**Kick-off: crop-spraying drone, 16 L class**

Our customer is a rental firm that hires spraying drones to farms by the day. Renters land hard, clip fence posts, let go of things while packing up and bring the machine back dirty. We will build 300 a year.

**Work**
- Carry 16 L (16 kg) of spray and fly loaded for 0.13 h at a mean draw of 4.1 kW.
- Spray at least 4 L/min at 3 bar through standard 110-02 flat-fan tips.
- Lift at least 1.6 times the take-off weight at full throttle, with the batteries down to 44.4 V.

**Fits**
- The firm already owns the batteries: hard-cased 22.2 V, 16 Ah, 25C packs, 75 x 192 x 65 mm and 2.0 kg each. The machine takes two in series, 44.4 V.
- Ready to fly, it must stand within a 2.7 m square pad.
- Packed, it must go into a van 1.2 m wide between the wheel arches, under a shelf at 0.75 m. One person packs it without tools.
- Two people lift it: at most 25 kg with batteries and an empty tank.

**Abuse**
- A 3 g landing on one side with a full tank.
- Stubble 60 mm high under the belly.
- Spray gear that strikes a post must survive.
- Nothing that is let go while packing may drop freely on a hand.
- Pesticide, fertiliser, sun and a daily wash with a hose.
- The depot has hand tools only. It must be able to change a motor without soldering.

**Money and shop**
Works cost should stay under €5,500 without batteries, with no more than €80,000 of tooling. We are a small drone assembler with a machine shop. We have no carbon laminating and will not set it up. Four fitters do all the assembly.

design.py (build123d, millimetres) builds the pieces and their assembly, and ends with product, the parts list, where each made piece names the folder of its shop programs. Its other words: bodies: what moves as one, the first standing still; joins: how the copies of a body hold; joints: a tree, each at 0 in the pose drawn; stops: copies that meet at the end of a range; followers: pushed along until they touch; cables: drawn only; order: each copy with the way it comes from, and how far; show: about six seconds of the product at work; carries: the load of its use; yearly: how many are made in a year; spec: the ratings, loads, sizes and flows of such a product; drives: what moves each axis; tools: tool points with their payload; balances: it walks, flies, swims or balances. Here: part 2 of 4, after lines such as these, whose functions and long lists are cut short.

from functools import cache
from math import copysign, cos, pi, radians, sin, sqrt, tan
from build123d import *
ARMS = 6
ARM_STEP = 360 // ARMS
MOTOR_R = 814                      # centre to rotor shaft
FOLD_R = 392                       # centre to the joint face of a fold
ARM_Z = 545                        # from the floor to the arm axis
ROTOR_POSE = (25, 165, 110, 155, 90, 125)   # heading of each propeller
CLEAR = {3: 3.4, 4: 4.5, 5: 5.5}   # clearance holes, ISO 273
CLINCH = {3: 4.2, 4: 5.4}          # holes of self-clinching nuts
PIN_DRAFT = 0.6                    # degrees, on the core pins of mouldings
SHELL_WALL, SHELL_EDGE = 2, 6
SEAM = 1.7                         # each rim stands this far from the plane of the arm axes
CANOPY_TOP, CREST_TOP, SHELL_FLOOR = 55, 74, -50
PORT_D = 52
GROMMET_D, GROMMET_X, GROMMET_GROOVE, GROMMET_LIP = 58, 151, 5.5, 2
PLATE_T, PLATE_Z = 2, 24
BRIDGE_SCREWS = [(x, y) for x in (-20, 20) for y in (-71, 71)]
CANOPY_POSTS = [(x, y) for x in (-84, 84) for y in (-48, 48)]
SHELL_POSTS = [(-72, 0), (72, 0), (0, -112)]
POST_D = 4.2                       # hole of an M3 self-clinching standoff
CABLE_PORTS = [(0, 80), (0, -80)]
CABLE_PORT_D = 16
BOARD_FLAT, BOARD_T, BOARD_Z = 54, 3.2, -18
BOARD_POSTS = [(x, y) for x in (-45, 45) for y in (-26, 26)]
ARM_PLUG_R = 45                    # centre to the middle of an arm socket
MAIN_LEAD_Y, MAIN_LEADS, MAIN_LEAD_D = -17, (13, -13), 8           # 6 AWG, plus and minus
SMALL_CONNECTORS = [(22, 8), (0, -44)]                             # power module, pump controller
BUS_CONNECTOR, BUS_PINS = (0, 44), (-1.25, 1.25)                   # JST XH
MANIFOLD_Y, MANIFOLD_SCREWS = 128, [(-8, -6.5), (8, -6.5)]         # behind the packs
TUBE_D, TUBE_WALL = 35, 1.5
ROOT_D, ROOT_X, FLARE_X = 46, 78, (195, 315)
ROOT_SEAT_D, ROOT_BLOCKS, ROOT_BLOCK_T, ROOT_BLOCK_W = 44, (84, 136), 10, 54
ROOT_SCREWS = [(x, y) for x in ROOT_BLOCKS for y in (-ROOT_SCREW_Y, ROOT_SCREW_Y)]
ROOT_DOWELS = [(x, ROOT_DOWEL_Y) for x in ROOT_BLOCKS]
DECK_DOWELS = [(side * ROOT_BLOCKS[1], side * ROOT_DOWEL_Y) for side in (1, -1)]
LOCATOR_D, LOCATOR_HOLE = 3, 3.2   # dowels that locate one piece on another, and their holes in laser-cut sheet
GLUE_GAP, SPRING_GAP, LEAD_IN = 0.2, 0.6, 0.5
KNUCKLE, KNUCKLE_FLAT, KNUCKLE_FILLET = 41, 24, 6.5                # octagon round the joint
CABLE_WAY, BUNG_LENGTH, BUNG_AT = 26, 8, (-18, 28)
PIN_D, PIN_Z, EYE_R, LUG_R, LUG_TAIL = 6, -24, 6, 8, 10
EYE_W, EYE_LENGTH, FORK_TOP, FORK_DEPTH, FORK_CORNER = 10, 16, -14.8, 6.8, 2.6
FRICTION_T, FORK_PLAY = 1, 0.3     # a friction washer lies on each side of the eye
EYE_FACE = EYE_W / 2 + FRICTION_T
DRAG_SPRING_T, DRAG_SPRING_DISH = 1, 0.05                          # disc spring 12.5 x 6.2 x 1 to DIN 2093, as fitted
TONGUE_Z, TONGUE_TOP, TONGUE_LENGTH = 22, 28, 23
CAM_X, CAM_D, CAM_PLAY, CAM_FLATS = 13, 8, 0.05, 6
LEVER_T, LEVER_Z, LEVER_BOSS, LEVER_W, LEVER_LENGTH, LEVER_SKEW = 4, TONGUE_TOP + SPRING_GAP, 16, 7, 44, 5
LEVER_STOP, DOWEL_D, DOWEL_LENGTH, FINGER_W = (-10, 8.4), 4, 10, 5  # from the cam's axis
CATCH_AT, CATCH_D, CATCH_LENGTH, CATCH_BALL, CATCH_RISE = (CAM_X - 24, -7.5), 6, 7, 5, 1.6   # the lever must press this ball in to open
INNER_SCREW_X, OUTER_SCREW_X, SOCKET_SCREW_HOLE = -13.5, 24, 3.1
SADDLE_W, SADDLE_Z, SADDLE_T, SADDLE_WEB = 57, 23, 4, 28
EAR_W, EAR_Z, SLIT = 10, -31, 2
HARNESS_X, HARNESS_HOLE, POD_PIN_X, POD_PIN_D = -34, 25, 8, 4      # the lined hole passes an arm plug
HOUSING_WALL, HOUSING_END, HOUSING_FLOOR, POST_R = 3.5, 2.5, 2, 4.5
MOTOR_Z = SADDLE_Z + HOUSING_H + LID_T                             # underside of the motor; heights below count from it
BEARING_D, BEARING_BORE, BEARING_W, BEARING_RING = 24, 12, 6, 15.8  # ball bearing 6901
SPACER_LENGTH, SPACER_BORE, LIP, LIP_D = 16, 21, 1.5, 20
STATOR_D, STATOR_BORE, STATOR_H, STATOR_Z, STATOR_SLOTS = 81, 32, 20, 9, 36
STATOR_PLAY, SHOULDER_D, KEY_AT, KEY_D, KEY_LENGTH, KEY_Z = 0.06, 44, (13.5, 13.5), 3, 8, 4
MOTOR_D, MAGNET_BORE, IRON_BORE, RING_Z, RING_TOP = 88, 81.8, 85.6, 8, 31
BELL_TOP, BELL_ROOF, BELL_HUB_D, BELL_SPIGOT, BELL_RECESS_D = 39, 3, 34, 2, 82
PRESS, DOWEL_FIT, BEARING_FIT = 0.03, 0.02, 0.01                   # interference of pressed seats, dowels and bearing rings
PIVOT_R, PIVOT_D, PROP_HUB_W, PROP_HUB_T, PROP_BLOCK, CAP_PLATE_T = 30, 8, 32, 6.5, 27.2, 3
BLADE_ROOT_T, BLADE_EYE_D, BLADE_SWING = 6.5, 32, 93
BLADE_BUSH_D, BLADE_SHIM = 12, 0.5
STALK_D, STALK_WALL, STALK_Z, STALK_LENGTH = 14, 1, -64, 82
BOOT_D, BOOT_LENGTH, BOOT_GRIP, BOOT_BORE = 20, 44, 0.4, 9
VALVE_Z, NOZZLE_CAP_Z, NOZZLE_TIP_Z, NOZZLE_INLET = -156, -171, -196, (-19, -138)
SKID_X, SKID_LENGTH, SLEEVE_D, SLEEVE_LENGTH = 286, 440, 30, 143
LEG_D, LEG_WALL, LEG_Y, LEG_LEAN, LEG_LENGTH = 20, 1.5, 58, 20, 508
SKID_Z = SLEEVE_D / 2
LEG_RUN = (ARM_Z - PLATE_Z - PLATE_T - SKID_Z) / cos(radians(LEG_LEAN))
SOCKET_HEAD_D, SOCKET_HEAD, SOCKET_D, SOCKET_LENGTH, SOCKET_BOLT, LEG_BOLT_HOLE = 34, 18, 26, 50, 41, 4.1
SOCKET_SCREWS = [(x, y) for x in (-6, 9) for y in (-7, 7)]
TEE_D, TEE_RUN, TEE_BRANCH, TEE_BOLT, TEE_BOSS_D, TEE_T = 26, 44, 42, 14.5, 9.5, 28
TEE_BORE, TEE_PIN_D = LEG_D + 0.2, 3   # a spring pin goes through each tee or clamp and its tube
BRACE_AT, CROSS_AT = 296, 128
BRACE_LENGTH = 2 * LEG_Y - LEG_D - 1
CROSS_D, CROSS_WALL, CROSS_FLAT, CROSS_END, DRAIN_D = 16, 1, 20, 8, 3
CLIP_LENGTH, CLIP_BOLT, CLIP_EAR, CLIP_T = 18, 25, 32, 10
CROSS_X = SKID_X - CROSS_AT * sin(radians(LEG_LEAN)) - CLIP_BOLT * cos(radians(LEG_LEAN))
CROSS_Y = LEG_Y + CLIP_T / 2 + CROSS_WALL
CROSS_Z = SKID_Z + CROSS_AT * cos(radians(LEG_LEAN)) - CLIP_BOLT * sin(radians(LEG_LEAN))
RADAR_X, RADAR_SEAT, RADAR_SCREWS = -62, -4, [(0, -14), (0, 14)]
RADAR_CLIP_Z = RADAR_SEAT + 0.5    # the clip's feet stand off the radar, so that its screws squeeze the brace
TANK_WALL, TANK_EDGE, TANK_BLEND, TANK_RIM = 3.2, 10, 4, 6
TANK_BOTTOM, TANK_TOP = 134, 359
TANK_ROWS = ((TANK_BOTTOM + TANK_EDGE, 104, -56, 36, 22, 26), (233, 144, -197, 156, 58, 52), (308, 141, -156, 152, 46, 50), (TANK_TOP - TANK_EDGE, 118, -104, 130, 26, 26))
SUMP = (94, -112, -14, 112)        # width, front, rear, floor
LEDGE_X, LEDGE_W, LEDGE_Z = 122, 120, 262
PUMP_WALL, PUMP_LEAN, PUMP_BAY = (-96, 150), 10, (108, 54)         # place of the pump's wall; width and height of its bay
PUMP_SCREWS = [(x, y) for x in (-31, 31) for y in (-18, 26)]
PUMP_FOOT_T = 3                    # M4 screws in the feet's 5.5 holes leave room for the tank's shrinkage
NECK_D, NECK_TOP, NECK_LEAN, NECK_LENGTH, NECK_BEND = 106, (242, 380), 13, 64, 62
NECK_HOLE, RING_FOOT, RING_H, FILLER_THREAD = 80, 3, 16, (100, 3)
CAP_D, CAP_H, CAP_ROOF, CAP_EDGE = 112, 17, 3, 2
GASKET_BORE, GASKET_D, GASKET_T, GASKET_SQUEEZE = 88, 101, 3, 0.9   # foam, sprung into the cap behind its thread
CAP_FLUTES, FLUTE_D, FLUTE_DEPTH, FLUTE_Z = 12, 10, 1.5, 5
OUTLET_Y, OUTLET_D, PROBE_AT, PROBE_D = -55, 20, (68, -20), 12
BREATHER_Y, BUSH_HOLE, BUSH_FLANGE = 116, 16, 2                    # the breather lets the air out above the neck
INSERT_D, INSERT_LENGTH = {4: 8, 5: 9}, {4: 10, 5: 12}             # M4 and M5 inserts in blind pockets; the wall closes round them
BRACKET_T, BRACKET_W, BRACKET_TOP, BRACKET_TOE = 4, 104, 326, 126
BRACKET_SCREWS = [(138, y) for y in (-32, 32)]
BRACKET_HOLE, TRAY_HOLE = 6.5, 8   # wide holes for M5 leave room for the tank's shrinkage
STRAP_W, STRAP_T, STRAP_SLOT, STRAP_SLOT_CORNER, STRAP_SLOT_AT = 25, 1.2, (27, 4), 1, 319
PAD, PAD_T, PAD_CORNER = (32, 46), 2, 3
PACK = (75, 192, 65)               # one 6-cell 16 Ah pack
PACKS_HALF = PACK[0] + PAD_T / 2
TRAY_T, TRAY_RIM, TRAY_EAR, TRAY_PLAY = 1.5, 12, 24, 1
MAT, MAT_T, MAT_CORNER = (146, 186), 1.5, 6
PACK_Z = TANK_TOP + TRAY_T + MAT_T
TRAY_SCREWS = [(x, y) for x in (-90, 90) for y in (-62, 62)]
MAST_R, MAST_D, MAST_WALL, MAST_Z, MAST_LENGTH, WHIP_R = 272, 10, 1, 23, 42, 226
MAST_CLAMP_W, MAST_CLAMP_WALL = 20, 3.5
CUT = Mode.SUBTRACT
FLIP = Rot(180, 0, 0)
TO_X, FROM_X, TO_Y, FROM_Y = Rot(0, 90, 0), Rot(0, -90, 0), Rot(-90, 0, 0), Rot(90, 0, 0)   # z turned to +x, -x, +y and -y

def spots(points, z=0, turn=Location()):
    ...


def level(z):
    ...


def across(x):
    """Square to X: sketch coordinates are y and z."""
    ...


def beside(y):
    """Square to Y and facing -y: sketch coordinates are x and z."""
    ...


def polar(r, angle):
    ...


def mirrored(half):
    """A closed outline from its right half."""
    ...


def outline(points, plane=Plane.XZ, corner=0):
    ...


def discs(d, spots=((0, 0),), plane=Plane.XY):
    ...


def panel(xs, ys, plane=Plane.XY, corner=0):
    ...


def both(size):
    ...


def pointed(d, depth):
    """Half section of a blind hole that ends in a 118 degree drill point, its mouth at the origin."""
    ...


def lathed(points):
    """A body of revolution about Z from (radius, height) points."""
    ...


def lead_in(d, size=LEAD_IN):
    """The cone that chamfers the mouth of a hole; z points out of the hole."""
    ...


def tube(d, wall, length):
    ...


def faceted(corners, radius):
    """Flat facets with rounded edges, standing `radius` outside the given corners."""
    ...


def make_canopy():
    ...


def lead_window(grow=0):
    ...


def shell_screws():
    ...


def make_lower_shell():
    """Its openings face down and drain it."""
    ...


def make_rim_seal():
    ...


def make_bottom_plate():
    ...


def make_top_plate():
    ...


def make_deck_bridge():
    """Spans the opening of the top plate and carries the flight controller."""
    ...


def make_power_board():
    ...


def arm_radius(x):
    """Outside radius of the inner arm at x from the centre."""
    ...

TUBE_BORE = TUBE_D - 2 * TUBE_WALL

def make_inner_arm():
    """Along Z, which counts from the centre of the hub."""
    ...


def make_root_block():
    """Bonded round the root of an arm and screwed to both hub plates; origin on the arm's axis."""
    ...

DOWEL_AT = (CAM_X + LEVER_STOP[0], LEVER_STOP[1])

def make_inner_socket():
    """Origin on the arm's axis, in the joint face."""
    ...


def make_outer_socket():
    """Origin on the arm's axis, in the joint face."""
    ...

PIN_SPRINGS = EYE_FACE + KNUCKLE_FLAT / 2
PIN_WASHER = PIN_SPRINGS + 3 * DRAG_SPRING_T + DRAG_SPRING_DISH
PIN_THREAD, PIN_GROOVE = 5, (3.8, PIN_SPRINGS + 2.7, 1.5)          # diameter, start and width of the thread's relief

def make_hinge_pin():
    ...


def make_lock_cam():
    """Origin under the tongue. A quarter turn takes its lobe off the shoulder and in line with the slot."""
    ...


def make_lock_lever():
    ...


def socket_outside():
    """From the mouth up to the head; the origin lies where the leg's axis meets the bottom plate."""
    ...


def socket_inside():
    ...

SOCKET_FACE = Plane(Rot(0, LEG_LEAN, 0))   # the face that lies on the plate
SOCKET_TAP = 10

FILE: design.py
def make_leg_socket():
    with BuildPart() as socket:
        revolve(outline([*socket_outside(), (0, 7), (0, -SOCKET_HEAD), *socket_inside()[::-1]]), Axis.Z)
        split(bisect_by=SOCKET_FACE, keep=Keep.BOTTOM)
        with Locations(SOCKET_FACE), Locations(*SOCKET_SCREWS):
            add(lathed(pointed(4, SOCKET_TAP)), mode=CUT)
        extrude(discs(LEG_BOLT_HOLE, [(0, -SOCKET_BOLT)], beside(0)), SOCKET_D, both=True, mode=CUT)
    return socket.part


LEG_FOOT = LEG_RUN - SOCKET_HEAD - LEG_LENGTH
LEG_BOLT, LEG_PIN, LEG_CLAMP_PIN = LEG_LENGTH - (SOCKET_BOLT - SOCKET_HEAD), BRACE_AT - LEG_FOOT, CROSS_AT - LEG_FOOT
SKID_PINS = [SKID_LENGTH / 2 + y for y in (-LEG_Y, LEG_Y)]


def make_leg():
    with BuildPart() as leg:
        add(tube(LEG_D, LEG_WALL, LEG_LENGTH))
        extrude(discs(LEG_BOLT_HOLE, [(0, LEG_BOLT)], beside(0)), LEG_D, both=True, mode=CUT)
        extrude(discs(TEE_PIN_D, [(0, LEG_PIN)], across(0)), LEG_D, both=True, mode=CUT)
        extrude(discs(TEE_PIN_D, [(0, LEG_CLAMP_PIN)], beside(0)), LEG_D, both=True, mode=CUT)
    return leg.part


def make_skid():
    with BuildPart() as skid:
        add(tube(LEG_D, LEG_WALL, SKID_LENGTH))
        extrude(discs(TEE_PIN_D, [(0, z) for z in SKID_PINS], across(0)), LEG_D, both=True, mode=CUT)
    return skid.part


def make_side_brace():
    return tube(LEG_D, LEG_WALL, BRACE_LENGTH)


def sleeve_room():
    return lathed([(0, 0), (LEG_D / 2 - 0.4, 0), (LEG_D / 2 - 0.4, SLEEVE_LENGTH - 6), (0, SLEEVE_LENGTH - 6)])


def make_skid_sleeve():
    with BuildPart() as sleeve:
        extrude(discs(SLEEVE_D), SLEEVE_LENGTH)
        fillet(sleeve.edges().sort_by(Axis.Z)[-1], 9)
        add(sleeve_room(), mode=CUT)
    return sleeve.part


TEE_BOLTS = [(-TEE_BOLT, TEE_BOLT), (TEE_BOLT, TEE_BOLT)]


def slit(length, reach):
    """The tapered blade that moulds a clamp's slit, from the axis out along Y."""
    with BuildPart() as blade:
        tip = SLIT / 2 + reach * tan(radians(PIN_DRAFT))
        extrude(outline([(0, -SLIT / 2), (reach, -tip), (reach, tip), (0, SLIT / 2)], across(0)), length / 2, both=True)
    return blade.part


def tube_way(length):
    """Half the bore of a tee or clamp, from its middle to the lead-in at +x."""
    r, end = TEE_BORE / 2, length / 2
    with BuildPart() as way:
        revolve(outline([(0, 0), (0, r), (end - LEAD_IN, r), (end, r + LEAD_IN), (end, 0)], Plane.XY), Axis.X)
    return way.part


def tee_core():
    """Moulds the branch, which is then drilled to size."""
    with BuildPart() as core:
        extrude(discs(LEG_D - 0.2, plane=beside(TEE_BRANCH)), TEE_BRANCH - 2, taper=PIN_DRAFT)
    return core.part


def tee_blank():
    """As moulded. The through tube runs along X and the branch along Y; two bolts draw the slit shut on both."""
    with BuildPart() as tee:
        extrude(discs(TEE_D, plane=across(0)), TEE_RUN / 2, both=True)
        extrude(discs(TEE_D - 0.2, plane=beside(TEE_BRANCH)), TEE_BRANCH)
        extrude(discs(TEE_BOSS_D, TEE_BOLTS), TEE_T / 2, both=True, taper=1)
        with PolarLocations(0, 2):
            add(tube_way(TEE_RUN), mode=CUT)
        add(tee_core(), mode=CUT)
        add(slit(TEE_RUN, TEE_BRANCH), mode=CUT)
        extrude(discs(CLEAR[4], TEE_BOLTS), TEE_T, both=True, taper=-PIN_DRAFT, mode=CUT)
    return tee.part


def make_tee():
    with BuildPart() as tee:
        add(tee_blank())
        extrude(discs(LEG_D, plane=beside(TEE_BRANCH)), TEE_BRANCH - 2, mode=CUT)
        with Locations(Pos(0, TEE_BRANCH, 0) * TO_Y):
            add(lead_in(LEG_D), mode=CUT)
        extrude(discs(TEE_PIN_D), TEE_D, both=True, mode=CUT)
    return tee.part


def brace_clamp_blank():
    """As moulded. The leg runs along X; the ears point along Y."""
    with BuildPart() as clamp:
        extrude(discs(TEE_D, plane=across(0)), CLIP_LENGTH / 2, both=True)
        with BuildSketch():
            with Locations((0, CLIP_EAR / 2)):
                SlotOverall(CLIP_EAR, CLIP_LENGTH - 3, rotation=90)
        extrude(amount=CLIP_T / 2, both=True, taper=1)
        fillet(clamp.edges(Select.NEW), 1)
        with PolarLocations(0, 2):
            add(tube_way(CLIP_LENGTH), mode=CUT)
        add(slit(CLIP_LENGTH, CLIP_EAR), mode=CUT)
        extrude(discs(CLEAR[4], [(0, CLIP_BOLT)]), CLIP_T, both=True, mode=CUT)
    return clamp.part


def make_brace_clamp():
    with BuildPart() as clamp:
        add(brace_clamp_blank())
        extrude(discs(TEE_PIN_D), TEE_D, both=True, mode=CUT)
    return clamp.part


def make_cross_brace():
    """Along X, with both ends pressed flat."""
    end, wide = CROSS_X + CROSS_END, pi * (CROSS_D - CROSS_WALL) / 2 + CROSS_WALL
    flat = end - CROSS_FLAT
    round_from = flat - 1.2 * CROSS_D

    def oval(x, high, thick):
        with BuildSketch(across(x)) as sketch:
            SlotOverall(high, thick, rotation=90)
        return sketch.sketch
    with BuildPart() as brace:
        extrude(discs(CROSS_D, plane=across(0)), round_from)
        loft([oval(round_from, CROSS_D + 0.01, CROSS_D), oval(flat, wide, 2 * CROSS_WALL)], ruled=True)
        extrude(oval(flat, wide, 2 * CROSS_WALL), CROSS_FLAT)
        extrude(discs(CROSS_D - 2 * CROSS_WALL, plane=across(0)), round_from, mode=CUT)
        loft([oval(round_from, CROSS_D - 2 * CROSS_WALL + 0.01, CROSS_D - 2 * CROSS_WALL), oval(flat, wide - 2 * CROSS_WALL, 0.05)], ruled=True, mode=CUT)
        extrude(discs(CLEAR[4], [(CROSS_X, 0)], beside(0)), CROSS_D, both=True, mode=CUT)
        mirror(about=Plane.YZ)
        extrude(discs(DRAIN_D), CROSS_D, both=True, mode=CUT)
    return brace.part


# ================================================================ tank
NECK = Pos(0, *NECK_TOP) * Rot(-NECK_LEAN, 0, 0)        # z along the filler neck
PUMP = Pos(0, *PUMP_WALL) * Rot(90 + PUMP_LEAN, 0, 0)   # z out of the pump's wall, y up along it


def block(xs, ys, zs, edge):
    with BuildPart() as body:
        extrude(panel(xs, ys, level(zs[0])), zs[1] - zs[0])
        fillet(body.edges(), edge)
    return body.part


def neck_body(wall):
    """The filler neck: a straight length, then a bend into the back of the tank."""
    bend = Axis((0, -NECK_BEND, -NECK_LENGTH), (-1, 0, 0))
    with BuildPart() as neck:
        extrude(discs(NECK_D - 2 * wall, plane=level(-NECK_LENGTH)), NECK_LENGTH - wall)
        fillet(neck.edges().sort_by(Axis.Z)[-1], 7 - wall)
        revolve(discs(NECK_D - 2 * wall, plane=level(-NECK_LENGTH)), bend, 90 - NECK_LEAN)
        extrude(discs(NECK_D - 2 * wall, plane=level(-NECK_LENGTH)).rotate(bend, 90 - NECK_LEAN), -NECK_BEND)
    return neck.part.moved(NECK)


@cache
def tank_body(wall=0):
    corners = [(x, y, z) for z, w, front, rear, a, b in TANK_ROWS for x, y in mirrored([(w - a, front), (w, front + a), (w, rear - b), (w - b, rear)])]
    width, front, rear, floor = SUMP
    with BuildPart() as body:
        add(faceted(corners, TANK_EDGE - wall))
        for growth in (neck_body(wall), block(both(width - 2 * wall), (front + wall, rear - wall), (floor + wall, LEDGE_Z - 70), 8 - wall)):
            add(growth)
            fillet(body.edges(Select.NEW), TANK_BLEND + wall)
        ledge = block((LEDGE_X - wall, 220), both(LEDGE_W + 2 * wall), (floor, LEDGE_Z + wall), 4 + wall)
        bay = block(both(PUMP_BAY[0] + 2 * wall), (-100, PUMP_BAY[1] + wall), (-wall, 150), 6 + wall).moved(PUMP)
        for recess in (ledge, ledge.rotate(Axis.Z, 180), bay):
            add(recess, mode=CUT)
            fillet(body.edges(Select.NEW), TANK_RIM - wall)
    return body.part


# Where the tank takes a screw: z points out of the wall.
TRAY_SEATS = [Pos(x, y, TANK_TOP) for x, y in TRAY_SCREWS]
BRACKET_SEATS = [Rot(0, 0, turn) * Pos(x, y, LEDGE_Z) * Rot(180, 0, 0) for turn in (0, 180) for x, y in BRACKET_SCREWS]
PUMP_SEATS = [PUMP * Pos(x, y) for x, y in PUMP_SCREWS]
INSERT_PLACES = {4: PUMP_SEATS, 5: TRAY_SEATS + BRACKET_SEATS}

OUTLET = Pos(0, OUTLET_Y, SUMP[3]) * Rot(180, 0, 0)
PROBE = Pos(*PROBE_AT, TANK_BOTTOM) * Rot(180, 0, 0)
BREATHER = Pos(0, BREATHER_Y, TANK_TOP)


def insert_room(size, grip=0):
    with BuildPart() as room:
        extrude(discs(INSERT_D[size] + 2 * grip), -INSERT_LENGTH[size])
        fillet(room.edges().sort_by(Axis.Z)[0], 1)
    return room.part


def insert_boss(size):
    """The wall that forms round an insert, inside the tank."""
    r, foot, top = INSERT_D[size] / 2 + TANK_WALL, 1 - TANK_WALL, -INSERT_LENGTH[size] - TANK_WALL
    with BuildPart() as boss:
        with BuildSketch(Plane.XZ) as section:
            Polygon((0, 0), (0, top), (r, top), (r + 0.2, foot - 2), (r + 1, foot), (r + 1, 0), align=None)
            fillet(section.vertices().sort_by_distance((r, top, 0))[0], TANK_WALL + 1)
        revolve(axis=Axis.Z)
    return boss.part


def make_tank():
    through = TANK_WALL + 1
    with BuildPart() as tank:
        add(tank_body())
        add(tank_body(TANK_WALL), mode=CUT)
        for place, d in ((NECK, NECK_HOLE), (OUTLET, OUTLET_D), (PROBE, BUSH_HOLE), (BREATHER, BUSH_HOLE)):
            extrude(discs(d, plane=Plane(place)), through, both=True, mode=CUT)
        for size, places in INSERT_PLACES.items():
            with Locations(*places):
                add(insert_boss(size))
                add(insert_room(size), mode=CUT)
    return tank.part


def neck_ring_outside():
    """From the mouth down to the spigot that enters the tank; the thread ends in a relief."""
    r = FILLER_THREAD[0] / 2
    return [(r - 2, RING_H), (r, RING_H - 2), (r, 5), (r - 2.5, 5), (r - 2.5, 0), (NECK_HOLE / 2 - 0.1, 0), (NECK_HOLE / 2 - 0.1, -RING_FOOT)]


RING_BORE = NECK_HOLE - 6


def neck_ring_inside():
    """From the mouth down, past the cone that carries the strainer."""
    r = RING_BORE / 2
    return [(r + 7, RING_H), (r + 7, 8), (r, 3), (r, -RING_FOOT)]


def make_neck_ring():
    with BuildPart() as ring:
        revolve(outline(neck_ring_outside() + neck_ring_inside()[::-1]), Axis.Z)
    return ring.part


def cap_flutes():
    return [polar((CAP_D + FLUTE_D) / 2 - FLUTE_DEPTH, k * 360 / CAP_FLUTES) for k in range(CAP_FLUTES)]


def make_filler_cap():
    with BuildPart() as cap:
        extrude(discs(CAP_D), CAP_H)
        chamfer(cap.edges().sort_by(Axis.Z)[-1], CAP_EDGE)
        extrude(discs(FLUTE_D, cap_flutes(), level(FLUTE_Z)), CAP_H, mode=CUT)
        extrude(discs(FILLER_THREAD[0]), CAP_H - CAP_ROOF, mode=CUT)
    return cap.part


SIDE = Pos(SKID_X, 0, SKID_Z) * Rot(0, -LEG_LEAN, 0)    # right skid frame: z up the legs, x outboard
BRACKET_BOLTS = [(y, BRACE_AT + s) for y in (TEE_BOLT - LEG_Y, LEG_Y - TEE_BOLT) for s in both(2 * TEE_BOLT)]
BRACKET_HEEL = (LEDGE_Z - BRACKET_T - SKID_Z + TEE_T / 2 * sin(radians(LEG_LEAN))) / cos(radians(LEG_LEAN))   # outside corner, along the leg
BRACKET_WINDOW, WINDOW_CORNER = (56, 26), 6


def make_tank_bracket():
    """For the right side, in the frame of the whole machine."""
    def spot(x, s):
        p = (SIDE * Pos(x, 0, s)).position
        return p.X, p.Z
    outer, inner = -TEE_T / 2, -TEE_T / 2 - BRACKET_T
    heel_in = BRACKET_HEEL + BRACKET_T / tan(radians(45 - LEG_LEAN / 2))
    face = Plane(SIDE * across(outer).location)
    with BuildPart() as bracket:
        with BuildSketch(beside(0)) as section:
            Polygon(spot(outer, BRACKET_TOP), spot(inner, BRACKET_TOP), spot(inner, heel_in), (BRACKET_TOE, LEDGE_Z),
                    (BRACKET_TOE, LEDGE_Z - BRACKET_T), spot(outer, BRACKET_HEEL), align=None)
            fillet(section.vertices().sort_by_distance((*spot(inner, heel_in), 0))[0], BRACKET_T)
            fillet(section.vertices().sort_by_distance((*spot(outer, BRACKET_HEEL), 0))[0], 2 * BRACKET_T)
        extrude(amount=BRACKET_W / 2, both=True)
        with BuildSketch(face):
            with Locations(*BRACKET_BOLTS):
                Circle(CLINCH[4] / 2)
            with Locations((0, STRAP_SLOT_AT)):
                RectangleRounded(*STRAP_SLOT, STRAP_SLOT_CORNER)
            with Locations((0, BRACE_AT)):
                RectangleRounded(*BRACKET_WINDOW, WINDOW_CORNER)
        extrude(amount=-BRACKET_T, mode=CUT)
        extrude(discs(BRACKET_HOLE, BRACKET_SCREWS, level(LEDGE_Z)), -BRACKET_T, mode=CUT)
    return bracket.part


TRAY_X, TRAY_Y = PACKS_HALF + TRAY_PLAY, PACK[1] / 2 + TRAY_PLAY      # inside faces of the rims
TRAY_RIMS = (40, 60)               # half lengths of the side and end rims
TRAY_WINDOWS = [(x, y) for x in both(PACKS_HALF) for y in (-44, 44)]
TRAY_WINDOW = (44, 64)


def tray_floor():
    """The flat of the tray, up to where its rims begin to bend."""
    with BuildSketch() as floor:
        RectangleRounded(2 * (TRAY_X - TRAY_T), 2 * (TRAY_Y - TRAY_T), 6)
        with Locations(*((0, y) for y in {y for _, y in TRAY_SCREWS})):
            SlotCenterToCenter(2 * TRAY_SCREWS[-1][0], TRAY_EAR)
        with Locations(*TRAY_SCREWS):
            Circle(TRAY_HOLE / 2, mode=CUT)
        with Locations(*TRAY_WINDOWS):
            RectangleRounded(*TRAY_WINDOW, 8, mode=CUT)
    return floor.sketch


def make_battery_tray():
    with BuildPart() as tray:
        extrude(tray_floor(), TRAY_T)
        for k, (inside, half) in enumerate(2 * list(zip((TRAY_X, TRAY_Y), TRAY_RIMS))):
            with BuildSketch(Plane.XZ.rotated((0, 0, 90 * k))):
                with Locations((inside - TRAY_T, 2 * TRAY_T)):
                    Circle(2 * TRAY_T)
                    Circle(TRAY_T, mode=CUT)
                    Rectangle(TRAY_RIM, TRAY_RIM, align=(Align.MIN, Align.MAX), mode=Mode.INTERSECT)
                with Locations((inside, 2 * TRAY_T)):
                    Rectangle(TRAY_T, TRAY_RIM - 2 * TRAY_T, align=Align.MIN)
            extrude(amount=half, both=True)
    return tray.part


def make_battery_mat():
    with BuildPart() as mat:
        extrude(panel(*map(both, MAT), corner=MAT_CORNER), MAT_T)
    return mat.part


# ================================================================ antenna mast
MAST_BOLT_Z, WHIP_Z, WHIP_D = -28, 23, 4
COAX_SLOT = 3                      # the whip drops in with its coax


def make_mast_clamp():
    """On the flare of an inner arm, in that arm's coordinates."""
    x0, x1 = MAST_R - MAST_CLAMP_W / 2, MAST_R + MAST_CLAMP_W / 2
    with BuildPart() as clamp:
        revolve(outline([(x0, 0), *((x, arm_radius(x) + MAST_CLAMP_WALL) for x in (x0, x1)), (x1, 0)], Plane.XY), Axis.X)
        extrude(panel((x0 + 3, x1 - 3), both(EAR_W), level(MAST_BOLT_Z - 5), 2), 20)
        extrude(discs(MAST_D + 6, [(MAST_R, 0)]), MAST_Z + 10)
        extrude(panel((WHIP_R - 5, MAST_R), both(8), corner=3), WHIP_Z + 5)
        revolve(outline([(WHIP_R - 9, 0), *((x, arm_radius(x)) for x in (WHIP_R - 9, x1)), (x1, 0)], Plane.XY), Axis.X, mode=CUT)
        extrude(panel((x0, x1), both(SLIT)), MAST_BOLT_Z - 5, mode=CUT)
        extrude(discs(CLEAR[3], [(MAST_R, MAST_BOLT_Z)], beside(0)), EAR_W, both=True, mode=CUT)
        extrude(discs(MAST_D + 0.2, [(MAST_R, 0)], level(MAST_Z)), 10, mode=CUT)
        extrude(discs(WHIP_D + 0.2, [(WHIP_R, 0)], level(WHIP_Z)), 5, mode=CUT)
        extrude(panel((WHIP_R - 5, WHIP_R), both(COAX_SLOT), level(WHIP_Z)), 5, mode=CUT)
    return clamp.part


def make_mast():
    return tube(MAST_D, MAST_WALL, MAST_LENGTH)


# ================================================================ bought parts
def hexagon(flats, plane=Plane.XY):
    with BuildSketch(plane) as sketch:
        RegularPolygon(flats / 2, 6, major_radius=False)
    return sketch.sketch


def screw(d, length, head, top, key):
    with BuildPart() as part:
        revolve(outline([(0, -length), (0.38 * d, -length), (d / 2, 0.12 * d - length), (d / 2, 0), *head, (0, top)]), Axis.Z)
        extrude(hexagon(key, level(top)), -0.55 * top, mode=CUT)
    return part.part


@cache
def cap_screw(d, length):
    """ISO 4762"""
    r = {3: 5.5, 4: 7, 5: 8.5}[d] / 2
    return screw(d, length, [(r, 0), (r, 0.9 * d), (0.9 * r, d)], d, {3: 2.5, 4: 3, 5: 4}[d])


@cache
def button_screw(d, length):
    """ISO 7380"""
    r, top = 0.95 * d, 0.55 * d
    return screw(d, length, [(r, 0), (r, 0.15 * top), (0.8 * r, 0.6 * top), (0.42 * r, top)], top, {3: 2, 4: 2.5, 5: 3}[d])


@cache
def lock_nut(d):
    """ISO 10511"""
    flats, high, top = {3: (5.5, 2.4, 4), 4: (7, 3.2, 5), 5: (8, 4.7, 6.2)}[d]
    with BuildPart() as nut:
        extrude(hexagon(flats), high)
        extrude(discs(0.9 * flats), top)
        extrude(discs(d), top, mode=CUT)
    return nut.part


def washer(bore, d, thick):
    return tube(d, (d - bore) / 2, thick)


def make_disc_spring():
    """DIN 2093 C 16, pressed from 0.9 to its fitted height."""
    return lathed([(4.1, SPRING_GAP), (8, 0.4), (8, 0), (4.1, SPRING_GAP - 0.4)])


@cache
def clinch_nut(d):
    shank, (body, high) = CLINCH[d] / 2, {3: (6.3, 1.5), 4: (7.9, 2)}[d]
    return lathed([(d / 2, -0.9), (shank, -0.9), (shank, 0), (body / 2, 0), (body / 2, high), (d / 2, high)])


def make_drag_spring():
    """12.5 x 6.2 x 1 to DIN 2093, pressed from 1.2 to its fitted height."""
    return lathed([(3.1, DRAG_SPRING_DISH), (3.1, DRAG_SPRING_DISH + DRAG_SPRING_T), (6.25, DRAG_SPRING_T), (6.25, 0)])


def make_catch_body():
    """Ball plunger; origin in its top face."""
    r, bore = (CATCH_D + PRESS) / 2, CATCH_BALL / 2 + 0.05
    return lathed([(0, -CATCH_LENGTH), (r - 0.4, -CATCH_LENGTH), (r, 0.4 - CATCH_LENGTH), (r, 0), (bore - 0.2, 0), (bore, -0.5), (bore, 1 - CATCH_LENGTH), (0, 1 - CATCH_LENGTH)])


def make_catch_ball():
    with BuildPart() as ball:
        Sphere(CATCH_BALL / 2)
    return ball.part


def make_blade_bush():
    """Its knurl is left out"""
    with BuildPart() as bush:
        extrude(discs(BLADE_BUSH_D), BLADE_ROOT_T / 2, both=True)
        extrude(discs(PIVOT_D), BLADE_ROOT_T / 2, both=True, mode=CUT)
    return bush.part


def dowel(d, length):
    """ISO 2338"""
    r = d / 2
    return lathed([(0, 0), (r - 0.3, 0), (r, 0.3), (r, length - 0.3), (r - 0.3, length), (0, length)])


def make_spring_pin():
    """ISO 8752, closed from 3.3 to its hole."""
    with BuildPart() as pin:
        add(tube(TEE_PIN_D + 2 * PRESS, 0.6, TEE_D))
        extrude(panel(both(0.3), (0, TEE_PIN_D)), TEE_D, mode=CUT)
    return pin.part


def tank_insert(size):
    """Pressed in hot, so that the plastic flows into its knurl and barbs; they are left out"""
    with BuildPart() as insert:
        add(insert_room(size, PRESS))
        extrude(discs(size), 1 - INSERT_LENGTH[size], mode=CUT)
    return insert.part


def make_stator():
    """Wound 81 x 20 stack with 36 slots; origin under the laminations."""
    r = STATOR_D / 2
    with BuildPart() as stator:
        revolve(outline([(STATOR_BORE / 2, 0), (27, 0), (28, -2.5), (r - 3, -2.5), (r - 2, 0), (r, 0), (r, STATOR_H), (r - 2, STATOR_H),
                         (r - 3, STATOR_H + 2), (28, STATOR_H + 2), (27, STATOR_H), (STATOR_BORE / 2, STATOR_H)]), Axis.Z)
        with BuildSketch(level(-3)):
            with PolarLocations(r - 4, STATOR_SLOTS, start_angle=5):
                Rectangle(12, 1.4)
        extrude(amount=STATOR_H + 6, mode=CUT)
        extrude(discs(KEY_D + 0.2, [KEY_AT]), STATOR_H, mode=CUT)
    return stator.part


def make_magnet_ring():
    """Back iron with 40 magnets; heights count from the underside of the motor."""
    low, high = STATOR_Z, RING_TOP - BELL_SPIGOT - 0.2
    with BuildPart() as ring:
        extrude(discs(MOTOR_D, plane=level(RING_Z)), RING_TOP - RING_Z)
        extrude(discs(IRON_BORE, plane=level(RING_Z)), RING_TOP - RING_Z, mode=CUT)
        with BuildSketch(level(low)):
            Circle(IRON_BORE / 2 + 0.5)
            Circle(MAGNET_BORE / 2, mode=CUT)
            with PolarLocations(MAGNET_BORE / 2, 40):
                Rectangle(3, 1, mode=CUT)
        extrude(amount=high - low)
    return ring.part


CONTROLLER_X, CONTROLLER_H = (-76, 34), 6
PHASE_PLUG_X, PHASE_PLUG_Z, PHASE_PLUG, PHASE_NOSE = -64, 13, (13, 22, 10), (20, 7, 5)   # MR60
LAMP_PLUG_X, LAMP_PLUG, LAMP_NOSE = HARNESS_X + 7, (4.5, 6, 6), (5, 3.5, 3)              # JST PH


def plug_nose(size, grip=0):
    """Below z = 0, its width along Y."""
    w, t, depth = size
    with BuildPart() as nose:
        extrude(keyed(w + 2 * grip, t + 2 * grip, Plane.XY.rotated((0, 0, 90))), -depth)
    return nose.part


def keyed_plug(size, nose):
    """Origin in the mouth of its socket."""
    with BuildPart() as plug:
        extrude(panel(both(size[0]), both(size[1]), corner=1), size[2])
        add(plug_nose(nose, PRESS))
    return plug.part


PHASE_SOCKET, LAMP_SOCKET = Pos(PHASE_PLUG_X, 0, PHASE_PLUG_Z), Pos(LAMP_PLUG_X, 0, 0) * FLIP


def make_motor_controller():
    """Potted board on its heat spreader, with the motor's socket at one end and the bus capacitors at the other."""
    with BuildPart() as unit:
        extrude(panel(CONTROLLER_X, both(36), corner=3), CONTROLLER_H)
        extrude(panel((-18, 6), both(30), corner=2), 10)
        extrude(discs(10, [(y, 10) for y in (-11, 0, 11)], across(9)), 24)
        extrude(panel((PHASE_PLUG_X - 6, PHASE_PLUG_X + 6), both(24), corner=1), PHASE_PLUG_Z)
        for socket, nose in ((PHASE_SOCKET, PHASE_NOSE), (LAMP_SOCKET, LAMP_NOSE)):
            with Locations(socket):
                add(plug_nose(nose), mode=CUT)
    return unit.part


def make_grommet():
    """Along X from its inner lip."""
    a, b, c = GROMMET_LIP, GROMMET_LIP + GROMMET_GROOVE, 2 * GROMMET_LIP + GROMMET_GROOVE
    bore, neck, rim = ROOT_D / 2 - 0.6, PORT_D / 2 + 0.2, GROMMET_D / 2
    with BuildPart() as grommet:
        revolve(outline([(0, bore), (0, rim), (a, rim), (a, neck), (b, neck), (b, rim), (c - 1, rim), (c, rim - 1), (c, bore)], Plane.XY), Axis.X)
    return grommet.part


HARNESS_D, HARNESS_LINER = 8, 12


def cable_liner(hole, length, wall=2):
    """Keeps the harness off the edges of a hole."""
    with BuildPart() as liner:
        add(tube(hole + 0.3 * wall, wall, length))
        fillet(liner.edges().filter_by(GeomType.CIRCLE).sort_by(SortBy.RADIUS)[:2], 0.7 * wall)
    return liner.part


def make_arm_bung():
    """Shuts an arm tube round the harness, which slides through its membrane."""
    r = TUBE_BORE / 2 + 0.3
    return lathed([(HARNESS_D / 2, 0), (r, 0), (r, BUNG_LENGTH - 1), (r - 1, BUNG_LENGTH), (r - 2.5, BUNG_LENGTH), (r - 2.5, 1.5), (HARNESS_D / 2, 1.5)])


def make_lead_grommet():
    """Fills the window for the battery leads, and grips them."""
    with BuildPart() as grommet:
        extrude(lead_window(0.1), PLATE_T)
        for z in (-1.5, PLATE_T):
            extrude(lead_window(2).moved(Pos(0, 0, z)), 1.5)
        extrude(discs(MAIN_LEAD_D, [(x, MAIN_LEAD_Y) for x in MAIN_LEADS]), 2 * PLATE_T, both=True, mode=CUT)
    return grommet.part


def cable_bush(hole, flange, wall):
    bore, neck, rim = hole / 2 - 1.5, hole / 2 + 0.1, hole / 2 + flange
    return lathed([(bore, -1.5), (rim, -1.5), (rim, 0), (neck, 0), (neck, wall), (rim, wall), (rim, wall + 1.5), (bore, wall + 1.5)])

def make_tank_bush():
    """z points out of the tank. The stem of a fitting squeezes its wall from 2.4 to 2."""
    bore, neck, inside = PROBE_D / 2 - 0.2, BUSH_HOLE / 2 + 0.2, -TANK_WALL - 0.2
    return lathed([(bore, BUSH_FLANGE), (neck + 2.3, BUSH_FLANGE), (neck + 2.3, 0), (neck, 0), (neck, inside), (neck + 0.8, inside), (neck - 0.7, inside - 2), (bore, inside - 2)])


HOSE_D, HOSE_Z = 6, -(TUBE_D / 2 + 3.2)
HOSE_TIES = (335, 470, 700)


LEAD_D, LEAD_Z = 4, -(LEG_D / 2 + 2.2)
LEAD_TIES = (235, 420)             # along a leg


def cable_tie(tube_d, lead_d, lead_z):
    """Round a tube along X and the hose or lead under it."""
    with BuildPart() as tie:
        for grow, mode in ((0.8, Mode.ADD), (0, CUT)):
            r, s = tube_d / 2 + grow, lead_d / 2 + 0.3 + grow
            lean = (r - s) / -lead_z
            wide = sqrt(1 - lean ** 2)
            with BuildSketch(across(0)):
                Circle(r)
                with Locations((0, lead_z)):
                    Circle(s)
                Polygon(*mirrored([(s * wide, lead_z - s * lean), (r * wide, -r * lean)]), align=None)
            extrude(amount=2, both=True, mode=mode)
    return tie.part


def keyed(w, h, plane):
    """A plug's nose: two cut corners let it enter one way only."""
    return outline([(-w / 2, -h / 2), (w / 2 - h / 3, -h / 2), (w / 2, -h / 6), (w / 2, h / 6), (w / 2 - h / 3, h / 2), (-w / 2, h / 2)], plane)


PLUG_H, PLUG_END = 10, 27


def make_arm_socket():
    with BuildPart() as socket:
        extrude(panel((-6, 11), both(20), corner=1), PLUG_H)
        extrude(keyed(17, 7, Plane(origin=(11, 0, PLUG_H / 2), x_dir=(0, 1, 0), z_dir=(1, 0, 0))), -7, mode=CUT)
    return socket.part


def make_arm_plug():
    with BuildPart() as plug:
        extrude(panel((11, PLUG_END), both(20), corner=2), PLUG_H)
        extrude(keyed(17, 7, Plane(origin=(11, 0, PLUG_H / 2), x_dir=(0, 1, 0), z_dir=(1, 0, 0))), -7)
    return plug.part


def make_small_connector():
    with BuildPart() as pair:
        extrude(panel(both(10), both(5.2), corner=1), 10)
    return pair.part


def make_bus_connector():
    with BuildPart() as pair:
        extrude(panel(both(5.8), both(7.4), corner=0.5), 10)
    return pair.part


FLIGHT_CONTROLLER, MODULE, SOCKET_DEPTH = (46, 68, 16), (36, 50, 13), 0.8
MODULE_X, MODULE_Y = 104, 116


def make_foam_pad():
    with BuildPart() as pad:
        extrude(panel(*map(both, PAD), corner=PAD_CORNER), PAD_T)
    return pad.part


def case(size, sockets=(), fan=False):
    """A cased electronic unit; sockets are listed by the angle of the face that they open in."""
    w, length, h = size
    with BuildPart() as unit:
        extrude(panel(both(w), both(length), corner=3), h)
        chamfer(unit.edges().group_by(Axis.Z)[-1], 1)
        for angle in sockets:
            reach, wide = (w, length) if angle % 180 == 0 else (length, w)
            extrude(panel(both(wide - 10), (h / 2 - 3, h / 2 + 3), across(reach / 2)).rotate(Axis.Z, angle), -SOCKET_DEPTH, mode=CUT)
        if fan:
            extrude(discs(26, plane=level(h)), -3, mode=CUT)
            extrude(discs(10, plane=level(h)), -3)
    return unit.part


PUCK_D, PUCK_Z = 46, 2


def make_satellite_antenna():
    """Origin at the top of its mast."""
    with BuildPart() as puck:
        revolve(outline([(MAST_D / 2 + 0.05, -7), (7.5, -7), (8, 0), (PUCK_D / 2 - 3, PUCK_Z), (PUCK_D / 2, 5), (PUCK_D / 2, 9), (PUCK_D / 2 - 5, 13), (0, 14), (0, 0), (MAST_D / 2 + 0.05, 0)]), Axis.Z)
    return puck.part


def make_whip():
    return lathed([(0, 0), (WHIP_D / 2, 0), (WHIP_D / 2, 14), (1.5, 16), (1.5, 42), (0, 43)])


def make_radar():
    """Origin on the axis of the cross brace."""
    with BuildPart() as radar:
        revolve(outline([(0, -11), (39, -11), (39, -19), (35, -26), (20, -32), (0, -34)]), Axis.Z)
        extrude(panel(both(30), both(38), level(RADAR_SEAT), 3), -7)
        extrude(discs(CROSS_D, plane=across(0)), 30, both=True, mode=CUT)
        extrude(discs(4, RADAR_SCREWS), -14, mode=CUT)
    return radar.part


def make_radar_clip():
    r = CROSS_D / 2
    with BuildPart() as clip:
        with BuildSketch(across(0)):
            add(panel(both(38), (RADAR_CLIP_Z, RADAR_CLIP_Z + 1)))
            for radius, mode in ((r + 1, Mode.ADD), (r, CUT)):
                Circle(radius, mode=mode)
                Rectangle(2 * radius, 2 * r, align=(Align.CENTER, Align.MAX), mode=mode)
            add(panel(both(38), (RADAR_CLIP_Z - CROSS_D, RADAR_CLIP_Z)), mode=CUT)
        extrude(amount=7, both=True)
        extrude(discs(CLEAR[4], RADAR_SCREWS), -r, mode=CUT)
    return clip.part


PACK_SOCKET = Plane((0, -PACK[1] / 2, 34), (0, 0, -1), (0, -1, 0)).location   # z out of the pack's front
PACK_PLUG, PACK_NOSE, POLES = (14, 28, 30), (24, 10, 10), (-7, 7)   # QS10


def make_pack():
    w, length, h = PACK
    with BuildPart() as pack:
        add(block(both(w), both(length), (0, h), 4))
        with Locations(PACK_SOCKET):
            add(plug_nose(PACK_NOSE), mode=CUT)
    return pack.part


def strap_path():
    """Right half of the strap's centre line: up through the bracket's slot, and over the packs."""
    def spot(x, s):
        p = (SIDE * Pos(x, 0, s)).position
        return p.X, p.Z
    gap, top = STRAP_T / 2, PACK_Z + PACK[2] + STRAP_T / 2
    outer, inner, slot = -TEE_T / 2 + gap, -TEE_T / 2 - BRACKET_T - gap, STRAP_SLOT_AT + STRAP_SLOT[1] / 2 - gap
    return [spot(inner, BRACKET_TOP - 0.5), spot(inner, slot), spot(outer, slot), spot(outer, BRACKET_TOP + gap), (PACKS_HALF - 1.5, top)]


def make_strap():
    with BuildPart() as strap:
        with BuildSketch(beside(0)):
            with BuildLine():
                Polyline(*mirrored(strap_path()))
                offset(amount=STRAP_T / 2, kind=Kind.ARC)
            make_face()
        extrude(amount=STRAP_W / 2, both=True)
        extrude(panel((20, 52), both(STRAP_W + 6), level(strap_path()[-1][1]), 3), 6)   # cam buckle
    return strap.part


PUMP_AXIS, PUMP_PORT, PUMP_MOTOR = 28, (44, 12, 34), (50, -56)


def make_pump():
    """Origin on its feet; the head is up, the ribbed motor down."""
    d, end = PUMP_MOTOR
    with BuildPart() as pump:
        extrude(panel(both(74), (-24, 32), corner=5), PUMP_FOOT_T)
        add(block(both(50), (-4, 44), (1, 54), 5))
        extrude(discs(d - 3, [(0, PUMP_AXIS)], beside(0)), -end)
        for y in range(-10, end + 2, -6):
            extrude(discs(d, [(0, PUMP_AXIS)], beside(y)), 3)
        extrude(discs(14, [PUMP_PORT[1:]], across(0)), PUMP_PORT[0], both=True)
        extrude(discs(5, [(x, y) for x in both(36) for y in (4, 36)], level(54)), 1.5)
        extrude(discs(6, [PUMP_PORT[1:]], across(0)), PUMP_PORT[0], both=True, mode=CUT)
        extrude(discs(CLEAR[5], PUMP_SCREWS), PUMP_FOOT_T, mode=CUT)
        extrude(discs(20.1, [(0, PUMP_AXIS)], beside(end)), -40, mode=CUT)
    return pump.part


def make_pump_rotor():
    with BuildPart() as rotor:
        extrude(discs(20, [(0, PUMP_AXIS)], beside(PUMP_MOTOR[1])), -40)
        extrude(panel(both(14), (PUMP_AXIS - 1, PUMP_AXIS + 1), beside(PUMP_MOTOR[1])), -1.5, mode=CUT)
    return rotor.part


OUTLET_PORT, DRAIN_Z, DRAIN_THREAD = (26, 24), 33, (14, 1.5, 5)    # diameter, pitch and length


def make_outlet_filter():
    """Spin-weld boss with a filter bowl; z points out of the tank."""
    (reach, z), bore = OUTLET_PORT, DRAIN_THREAD[0] / 2
    with BuildPart() as outlet:
        revolve(outline([(bore, -TANK_WALL), (OUTLET_D / 2, -TANK_WALL), (OUTLET_D / 2, 0), (19, 0), (19, 8), (14, 10), (14, DRAIN_Z - 1), (13, DRAIN_Z), (bore, DRAIN_Z)]), Axis.Z)
        extrude(discs(13, [(0, z)], across(8)), reach - 8)
        extrude(discs(6, [(0, z)], across(0)), reach, mode=CUT)
    return outlet.part


def make_drain_plug():
    """Empties the tank and lets the filter's screen out."""
    with BuildPart() as plug:
        extrude(discs(DRAIN_THREAD[0]), -DRAIN_THREAD[2])
        extrude(discs(22), 1.5)
        extrude(hexagon(17), 5)
    return plug.part


BARBED_STEM = [(4, -16), (PROBE_D / 2 + 0.6, -8), (PROBE_D / 2, -8), (PROBE_D / 2, 0), (9, 0)]   # the barb catches behind a tank bush


def make_level_sensor():
    return lathed([(0, -16), *BARBED_STEM, (9, 4), (5, 6), (5, 12), (0, 12)])


def make_breather():
    """Passes air both ways; its float shuts it against liquid."""
    return lathed([(1.5, -16), *BARBED_STEM, (9, 6), (7, 8), (1.5, 8)])


def make_strainer():
    """Basket that hangs in the neck ring."""
    r = RING_BORE / 2
    with BuildPart() as basket:
        revolve(outline([(0, -44), (r - 6, -44), (r - 0.5, 3), (r, 3), (r + 6.3, 7.5), (r + 6.3, 9), (r - 2, 4), (r - 7.5, -42.5), (0, -42.5)]), Axis.Z)
        with BuildSketch(level(-44)):
            with GridLocations(6, 0, 7, 1):
                Rectangle(2, 40)
        extrude(amount=2, mode=CUT)
    return basket.part


MANIFOLD_H, MANIFOLD_TIER, MANIFOLD_PORT, MANIFOLD_ROWS = 20, -8, 25, (13, 0, -13)
METER_Y, METER_PORT, METER_THREAD = 6.5, (27, -33), 8


def make_manifold():
    """Hangs under the rear edge of the shell: three push-in ports on each side of a gallery."""
    ports = [(y, MANIFOLD_TIER) for y in MANIFOLD_ROWS]
    with BuildPart() as manifold:
        extrude(panel(both(24), both(44), corner=3), -MANIFOLD_H)
        extrude(discs(11, ports, across(0)), MANIFOLD_PORT, both=True)
        extrude(discs(4, ports, across(0)), MANIFOLD_PORT, both=True, mode=CUT)
        extrude(discs(7, [(0, MANIFOLD_TIER)], beside(0)), 17, both=True, mode=CUT)
        extrude(discs(10, [(0, METER_Y)], level(-MANIFOLD_H)), METER_THREAD + 2, mode=CUT)
        extrude(discs(CLEAR[3], MANIFOLD_SCREWS), -MANIFOLD_H, mode=CUT)
    return manifold.part


def make_flow_meter():
    """Screwed into the manifold from below; its inlet points along X."""
    reach, z = METER_PORT
    with BuildPart() as meter:
        revolve(outline([(0, METER_THREAD - MANIFOLD_H), (5, METER_THREAD - MANIFOLD_H), (5, -MANIFOLD_H), (9, -MANIFOLD_H),
                         (9, z + 9), (16, z + 9), (16, z - 9), (13, z - 12), (0, z - 12)]), Axis.Z)
        extrude(discs(13, [(0, z)], across(0)), reach)
        extrude(discs(6, [(0, z)], across(0)), reach, mode=CUT)
        extrude(discs(6, plane=level(z - 3)), -z, mode=CUT)
    return meter.part


STALK_END = STALK_Z - STALK_LENGTH


def make_nozzle_body():
    """With the drip valve outboard and the hose elbow inboard; z from the arm axis."""
    (x, z), seat = NOZZLE_INLET, (STALK_D + GLUE_GAP) / 2
    with BuildPart() as body:
        revolve(outline([(seat, STALK_END + 12), (9, STALK_END + 12), (9, NOZZLE_CAP_Z), (7, NOZZLE_CAP_Z), (7, NOZZLE_CAP_Z - 10), (0, NOZZLE_CAP_Z - 10), (0, STALK_END), (seat, STALK_END)]), Axis.Z)
        with BuildSketch(beside(0)):
            Polygon(*((u, VALVE_Z + v) for u, v in ((0, 0), (0, 8), (13, 8), (13, 12), (25, 12), (27, 10), (27, 5), (35, 4), (35, 0))), align=None)
        revolve(axis=Axis((0, 0, VALVE_Z), (1, 0, 0)))
        extrude(discs(9, [(0, VALVE_Z)], across(0)), x)
        extrude(discs(10, [(x, 0)], level(z)), VALVE_Z - 5.5 - z)
        extrude(discs(4, [(x, 0)], level(z)), VALVE_Z - 2.5 - z, mode=CUT)
        extrude(discs(3.6, [(0, VALVE_Z)], across(0)), x, mode=CUT)
        extrude(discs(4, plane=level(VALVE_Z + 2.5)), NOZZLE_CAP_Z - VALVE_Z - 13, mode=CUT)
    return body.part


def make_nozzle_cap():
    top, seat = NOZZLE_CAP_Z, NOZZLE_CAP_Z - 10
    with BuildPart() as cap:
        revolve(outline([(7, top), (10.5, top), (11, top - 4), (11, seat - 4), (8, seat - 9), (4.5, seat - 9), (4.5, seat - 2), (7, seat - 2)]), Axis.Z)
        for side in (-1, 1):
            extrude(panel(both(3), sorted((side * 9, side * 14)), level(top - 3)), -11)
    return cap.part


def make_nozzle_tip():
    seat = NOZZLE_CAP_Z - 10
    return lathed([(2, seat), (7, seat), (7, seat - 2), (4.5, seat - 2), (4.5, NOZZLE_TIP_Z + 2), (3, NOZZLE_TIP_Z), (0.6, NOZZLE_TIP_Z), (0.6, NOZZLE_TIP_Z + 2), (2, NOZZLE_TIP_Z + 4)])


def make_hose_coupler():
    half = [(HOSE_D / 2, 15), (4.8, 15), (4.8, 13), (6, 12), (6, 4), (5, 3)]
    return lathed(half + [(r, -z) for r, z in reversed(half)])


def make_ear_clamp():
    with BuildPart() as clamp:
        extrude(discs(BOOT_D + 0.8), 6)
        extrude(panel((-BOOT_D / 2 - 2.5, 0), both(4)), 6)
        extrude(discs(BOOT_D - 0.4), 6, mode=CUT)
    return clamp.part


# ================================================================ places
HUB = Pos(0, 0, ARM_Z)
ARM = [HUB * Rot(0, 0, k * ARM_STEP) for k in range(ARMS)]
HINGE = [arm * Pos(FOLD_R, 0, 0) for arm in ARM]
POD = [arm * Pos(MOTOR_R, 0, 0) for arm in ARM]
MOTOR = [pod * Pos(0, 0, MOTOR_Z) for pod in POD]
ROTOR = [motor * Rot(0, 0, ROTOR_POSE[k] - k * ARM_STEP) for k, motor in enumerate(MOTOR)]
PROP = [rotor * Pos(0, 0, BELL_TOP) for rotor in ROTOR]
BLADE = [[prop * Rot(0, 0, turn) * Pos(PIVOT_R, 0, PROP_HUB_T + BLADE_SHIM + BLADE_ROOT_T / 2) for turn in (0, 180)] for prop in PROP]
PIN = [hinge * Pos(0, -EYE_FACE, PIN_Z) * TO_Y for hinge in HINGE]
CONTROLLER = [pod * Pos(0, 0, SADDLE_Z + HOUSING_FLOOR) for pod in POD]
BEARING_AT = (0, BEARING_W + SPACER_LENGTH)
SIDES = [SIDE, Rot(0, 0, 180) * SIDE]
LEGS = [side * Pos(0, y, 0) for side in SIDES for y in (-LEG_Y, LEG_Y)]
SKID_TEES = [leg * Plane((0, 0, 0), (0, 1, 0), (1, 0, 0)).location for leg in LEGS]
BRACE_TEES = [leg * Plane((0, 0, BRACE_AT), (0, 0, (-1, 1)[k % 2]), (1, 0, 0)).location for k, leg in enumerate(LEGS)]
WIRED_LEGS = [leg * Plane((0, 0, 0), (0, 0, 1), (0, side, 0)).location for leg, side in zip(LEGS[1:], (-1, 1, -1))]   # x up the leg; its lead lies at -z
CLAMPS = [LEGS[1] * Plane((0, 0, CROSS_AT), (0, 0, -1), (0, 1, 0)).location, LEGS[2] * Plane((0, 0, CROSS_AT), (0, 0, 1), (0, -1, 0)).location]
CROSS = Pos(0, CROSS_Y, CROSS_Z)
BOARD = HUB * Pos(0, 0, BOARD_Z)
DECK = HUB * Pos(0, 0, PLATE_Z + PLATE_T)
BRIDGE = DECK * Pos(0, 0, PLATE_T)
MODULES = [DECK * Pos(x, y) * Rot(0, 0, 90) for x, y in ((MODULE_X, 0), (0, MODULE_Y), (-MODULE_X, 0), (0, -MODULE_Y))]
PACKS = [Pos(x, 0, PACK_Z) for x in both(PACK[0] + PAD_T)]
PADS = MODULES + [BRIDGE * Pos(0, y) * Rot(0, 0, 90) for y in (-17, 17)] + [Pos(-PAD_T / 2, y, PACK_Z + PACK[2] / 2) * TO_X for y in (-55, 55)]
MANIFOLD = HUB * Pos(0, MANIFOLD_Y, SHELL_FLOOR)
METER = MANIFOLD * Pos(0, METER_Y) * Rot(0, 0, 180)
GASKET = NECK * Pos(0, 0, RING_H - GASKET_SQUEEZE)
CAP = GASKET * Pos(0, 0, GASKET_T - CAP_H + CAP_ROOF)
COUPLER = Pos(-38, 0, -56) * Rot(0, 145, 0)                         # on a pod; z along the hose
CANOPY_POST = CANOPY_TOP - SHELL_WALL - PLATE_Z
SHELL_POST = -SHELL_FLOOR - SHELL_WALL - PLATE_Z
BOARD_POST = BOARD_Z + PLATE_Z + PLATE_T


def copies(piece, places, *inner):
    """One copy at each place, or at each inner place of each place."""
    return [place * spot * piece for place in places for spot in inner or [Location()]]


if __name__ == "__main__":
    assembly = Compound(children=[
        # hub
        HUB * Pos(0, 0, -PLATE_Z - PLATE_T) * make_bottom_plate(),  # Bottom plate-1
        HUB * Pos(0, 0, PLATE_Z) * make_top_plate(),  # Top plate-1
        DECK * make_deck_bridge(),  # Deck bridge-1
        *copies(clinch_nut(3), [HUB], *spots(BRIDGE_SCREWS, PLATE_Z, FLIP)),  # Bridge nut
        *copies(button_screw(3, 6), [BRIDGE], *spots(BRIDGE_SCREWS)),  # Bridge screw
        HUB * make_canopy(),  # Canopy-1
        HUB * make_lower_shell(),  # Lower shell-1
        *copies(make_rim_seal(), ARM, Pos(0, 0, -SEAM - 0.2)),  # Rim seal
        *copies(washer(3, POST_D, CANOPY_POST), [HUB], *spots(CANOPY_POSTS, PLATE_Z)),  # Canopy standoff
        *copies(washer(3, POST_D, SHELL_POST), [HUB], *spots(shell_screws(), -PLATE_Z, FLIP)),  # Shell standoff
        *copies(washer(3, POST_D, BOARD_POST), [HUB], *spots(BOARD_POSTS, -PLATE_Z - PLATE_T)),  # Board standoff
        *copies(washer(3.2, 7, 0.5), [HUB], *spots(CANOPY_POSTS, CANOPY_TOP)),  # Canopy washer
        *copies(button_screw(3, 8), [HUB], *spots(CANOPY_POSTS, CANOPY_TOP + 0.5)),  # Canopy screw
        *copies(button_screw(3, 8), [HUB], *spots(SHELL_POSTS, SHELL_FLOOR, FLIP)),  # Shell screw
        *copies(cable_bush(CABLE_PORT_D, 2, PLATE_T), [HUB], *(spot for z in (SHELL_FLOOR, -PLATE_Z - PLATE_T, PLATE_Z) for spot in spots(CABLE_PORTS, z))),  # Cable bush
        # power and avionics
        BOARD * make_power_board(),  # Power board-1
        *copies(button_screw(3, 8), [BOARD], *spots(BOARD_POSTS, BOARD_T)),  # Board screw
        *copies(make_arm_socket(), ARM, Pos(ARM_PLUG_R, 0, BOARD_Z + BOARD_T)),  # Arm socket
        *copies(make_arm_plug(), ARM, Pos(ARM_PLUG_R, 0, BOARD_Z + BOARD_T)),  # Arm plug
        *copies(make_lead_grommet(), [HUB], Pos(0, 0, SHELL_FLOOR), Pos(0, 0, -PLATE_Z - PLATE_T)),  # Lead grommet
        *copies(make_small_connector(), [BOARD], *spots(SMALL_CONNECTORS, BOARD_T)),  # Small connector
        BOARD * Pos(*BUS_CONNECTOR, BOARD_T) * make_bus_connector(),  # Bus connector-1
        *copies(make_foam_pad(), PADS),  # Foam pad
        BRIDGE * Pos(0, 0, PAD_T) * case(FLIGHT_CONTROLLER, (0, 90, 180, 270)),  # Flight controller-1
        MODULES[0] * Pos(0, 0, PAD_T) * case(MODULE, (90,)),  # Power module-1
        MODULES[1] * Pos(0, 0, PAD_T) * case(MODULE, (180,)),  # Bus hub-1
        MODULES[2] * Pos(0, 0, PAD_T) * case(MODULE, (270,), fan=True),  # Receiver-1
        MODULES[3] * Pos(0, 0, PAD_T) * case(MODULE, (0,)),  # Pump controller-1
        ARM[0] * make_mast_clamp(),  # Mast clamp-1
        ARM[0] * Pos(MAST_R, EAR_W / 2, MAST_BOLT_Z) * TO_Y * cap_screw(3, 16),  # Mast bolt-1
        ARM[0] * Pos(MAST_R, -EAR_W / 2, MAST_BOLT_Z) * FROM_Y * lock_nut(3),  # Mast nut-1
        ARM[0] * Pos(MAST_R, 0, MAST_Z) * make_mast(),  # Mast-1
        ARM[0] * Pos(MAST_R, 0, MAST_Z + MAST_LENGTH) * make_satellite_antenna(),  # Satellite antenna-1
        ARM[0] * Pos(WHIP_R, 0, WHIP_Z) * make_whip(),  # Whip antenna-1
        # arms and folds
        *copies(make_inner_arm(), ARM, TO_X),  # Inner arm
        *copies(make_grommet(), ARM, Pos(GROMMET_X - GROMMET_LIP, 0, 0)),  # Arm grommet
        *copies(make_root_block(), ARM, *(Pos(x, 0, 0) for x in ROOT_BLOCKS)),  # Root block
        *copies(button_screw(3, 6), ARM, *(Pos(x, -ROOT_BLOCK_W / 2, 0) * FROM_Y for x in ROOT_BLOCKS)),  # Block screw
        *copies(dowel(LOCATOR_D, 8), ARM, *spots(ROOT_DOWELS, 0.2 - PLATE_Z - PLATE_T)),  # Root dowel
        *copies(dowel(LOCATOR_D, 8), [HUB], *spots(DECK_DOWELS, PLATE_Z + PLATE_T - 0.2, FLIP)),  # Deck dowel
        *copies(button_screw(4, 10), ARM, *spots(ROOT_SCREWS, -PLATE_Z - PLATE_T, FLIP)),  # Root screw
        *copies(button_screw(4, 10), ARM, *spots(ROOT_SCREWS, PLATE_Z + PLATE_T)),  # Deck screw
        *copies(make_inner_socket(), HINGE),  # Inner socket
        *copies(make_outer_socket(), HINGE),  # Outer socket
        *copies(button_screw(3, 5), HINGE, Pos(INNER_SCREW_X, -KNUCKLE / 2, 0) * FROM_Y),  # Inner socket screw
        *copies(button_screw(3, 5), HINGE, Pos(OUTER_SCREW_X, -KNUCKLE / 2, 0) * FROM_Y),  # Outer socket screw
        *copies(make_hinge_pin(), PIN),  # Hinge pin
        *copies(washer(PIN_D + 0.1, 2 * EYE_R, FRICTION_T), PIN, Pos(0, 0, 0), Pos(0, 0, FRICTION_T + EYE_W)),  # Friction washer
        *copies(make_drag_spring(), PIN, *(Pos(0, 0, PIN_SPRINGS + i * DRAG_SPRING_T) for i in range(3))),  # Drag spring
        *copies(washer(5.3, 10, 1), PIN, Pos(0, 0, PIN_WASHER)),  # Pin washer
        *copies(lock_nut(PIN_THREAD), PIN, Pos(0, 0, PIN_WASHER + 1)),  # Pin nut
        *copies(make_lock_cam(), HINGE, Pos(CAM_X, 0, TONGUE_Z)),  # Lock cam
        *copies(make_disc_spring(), HINGE, Pos(CAM_X, 0, TONGUE_TOP)),  # Lock spring
        *copies(make_lock_lever(), HINGE, Pos(CAM_X, 0, LEVER_Z)),  # Lock lever
        *copies(washer(4.3, 9, 0.8), HINGE, Pos(CAM_X, 0, LEVER_Z + LEVER_T)),  # Lever washer
        *copies(button_screw(4, 8), HINGE, Pos(CAM_X, 0, LEVER_Z + LEVER_T + 0.8)),  # Lever screw
        *copies(dowel(DOWEL_D, DOWEL_LENGTH), HINGE, Pos(*DOWEL_AT, TONGUE_Z + 0.2)),  # Lever stop
        *copies(make_catch_body(), HINGE, Pos(*CATCH_AT, TONGUE_TOP)),  # Catch body
        *copies(make_catch_ball(), HINGE, Pos(*CATCH_AT, TONGUE_TOP + CATCH_RISE - CATCH_BALL / 2)),  # Catch ball
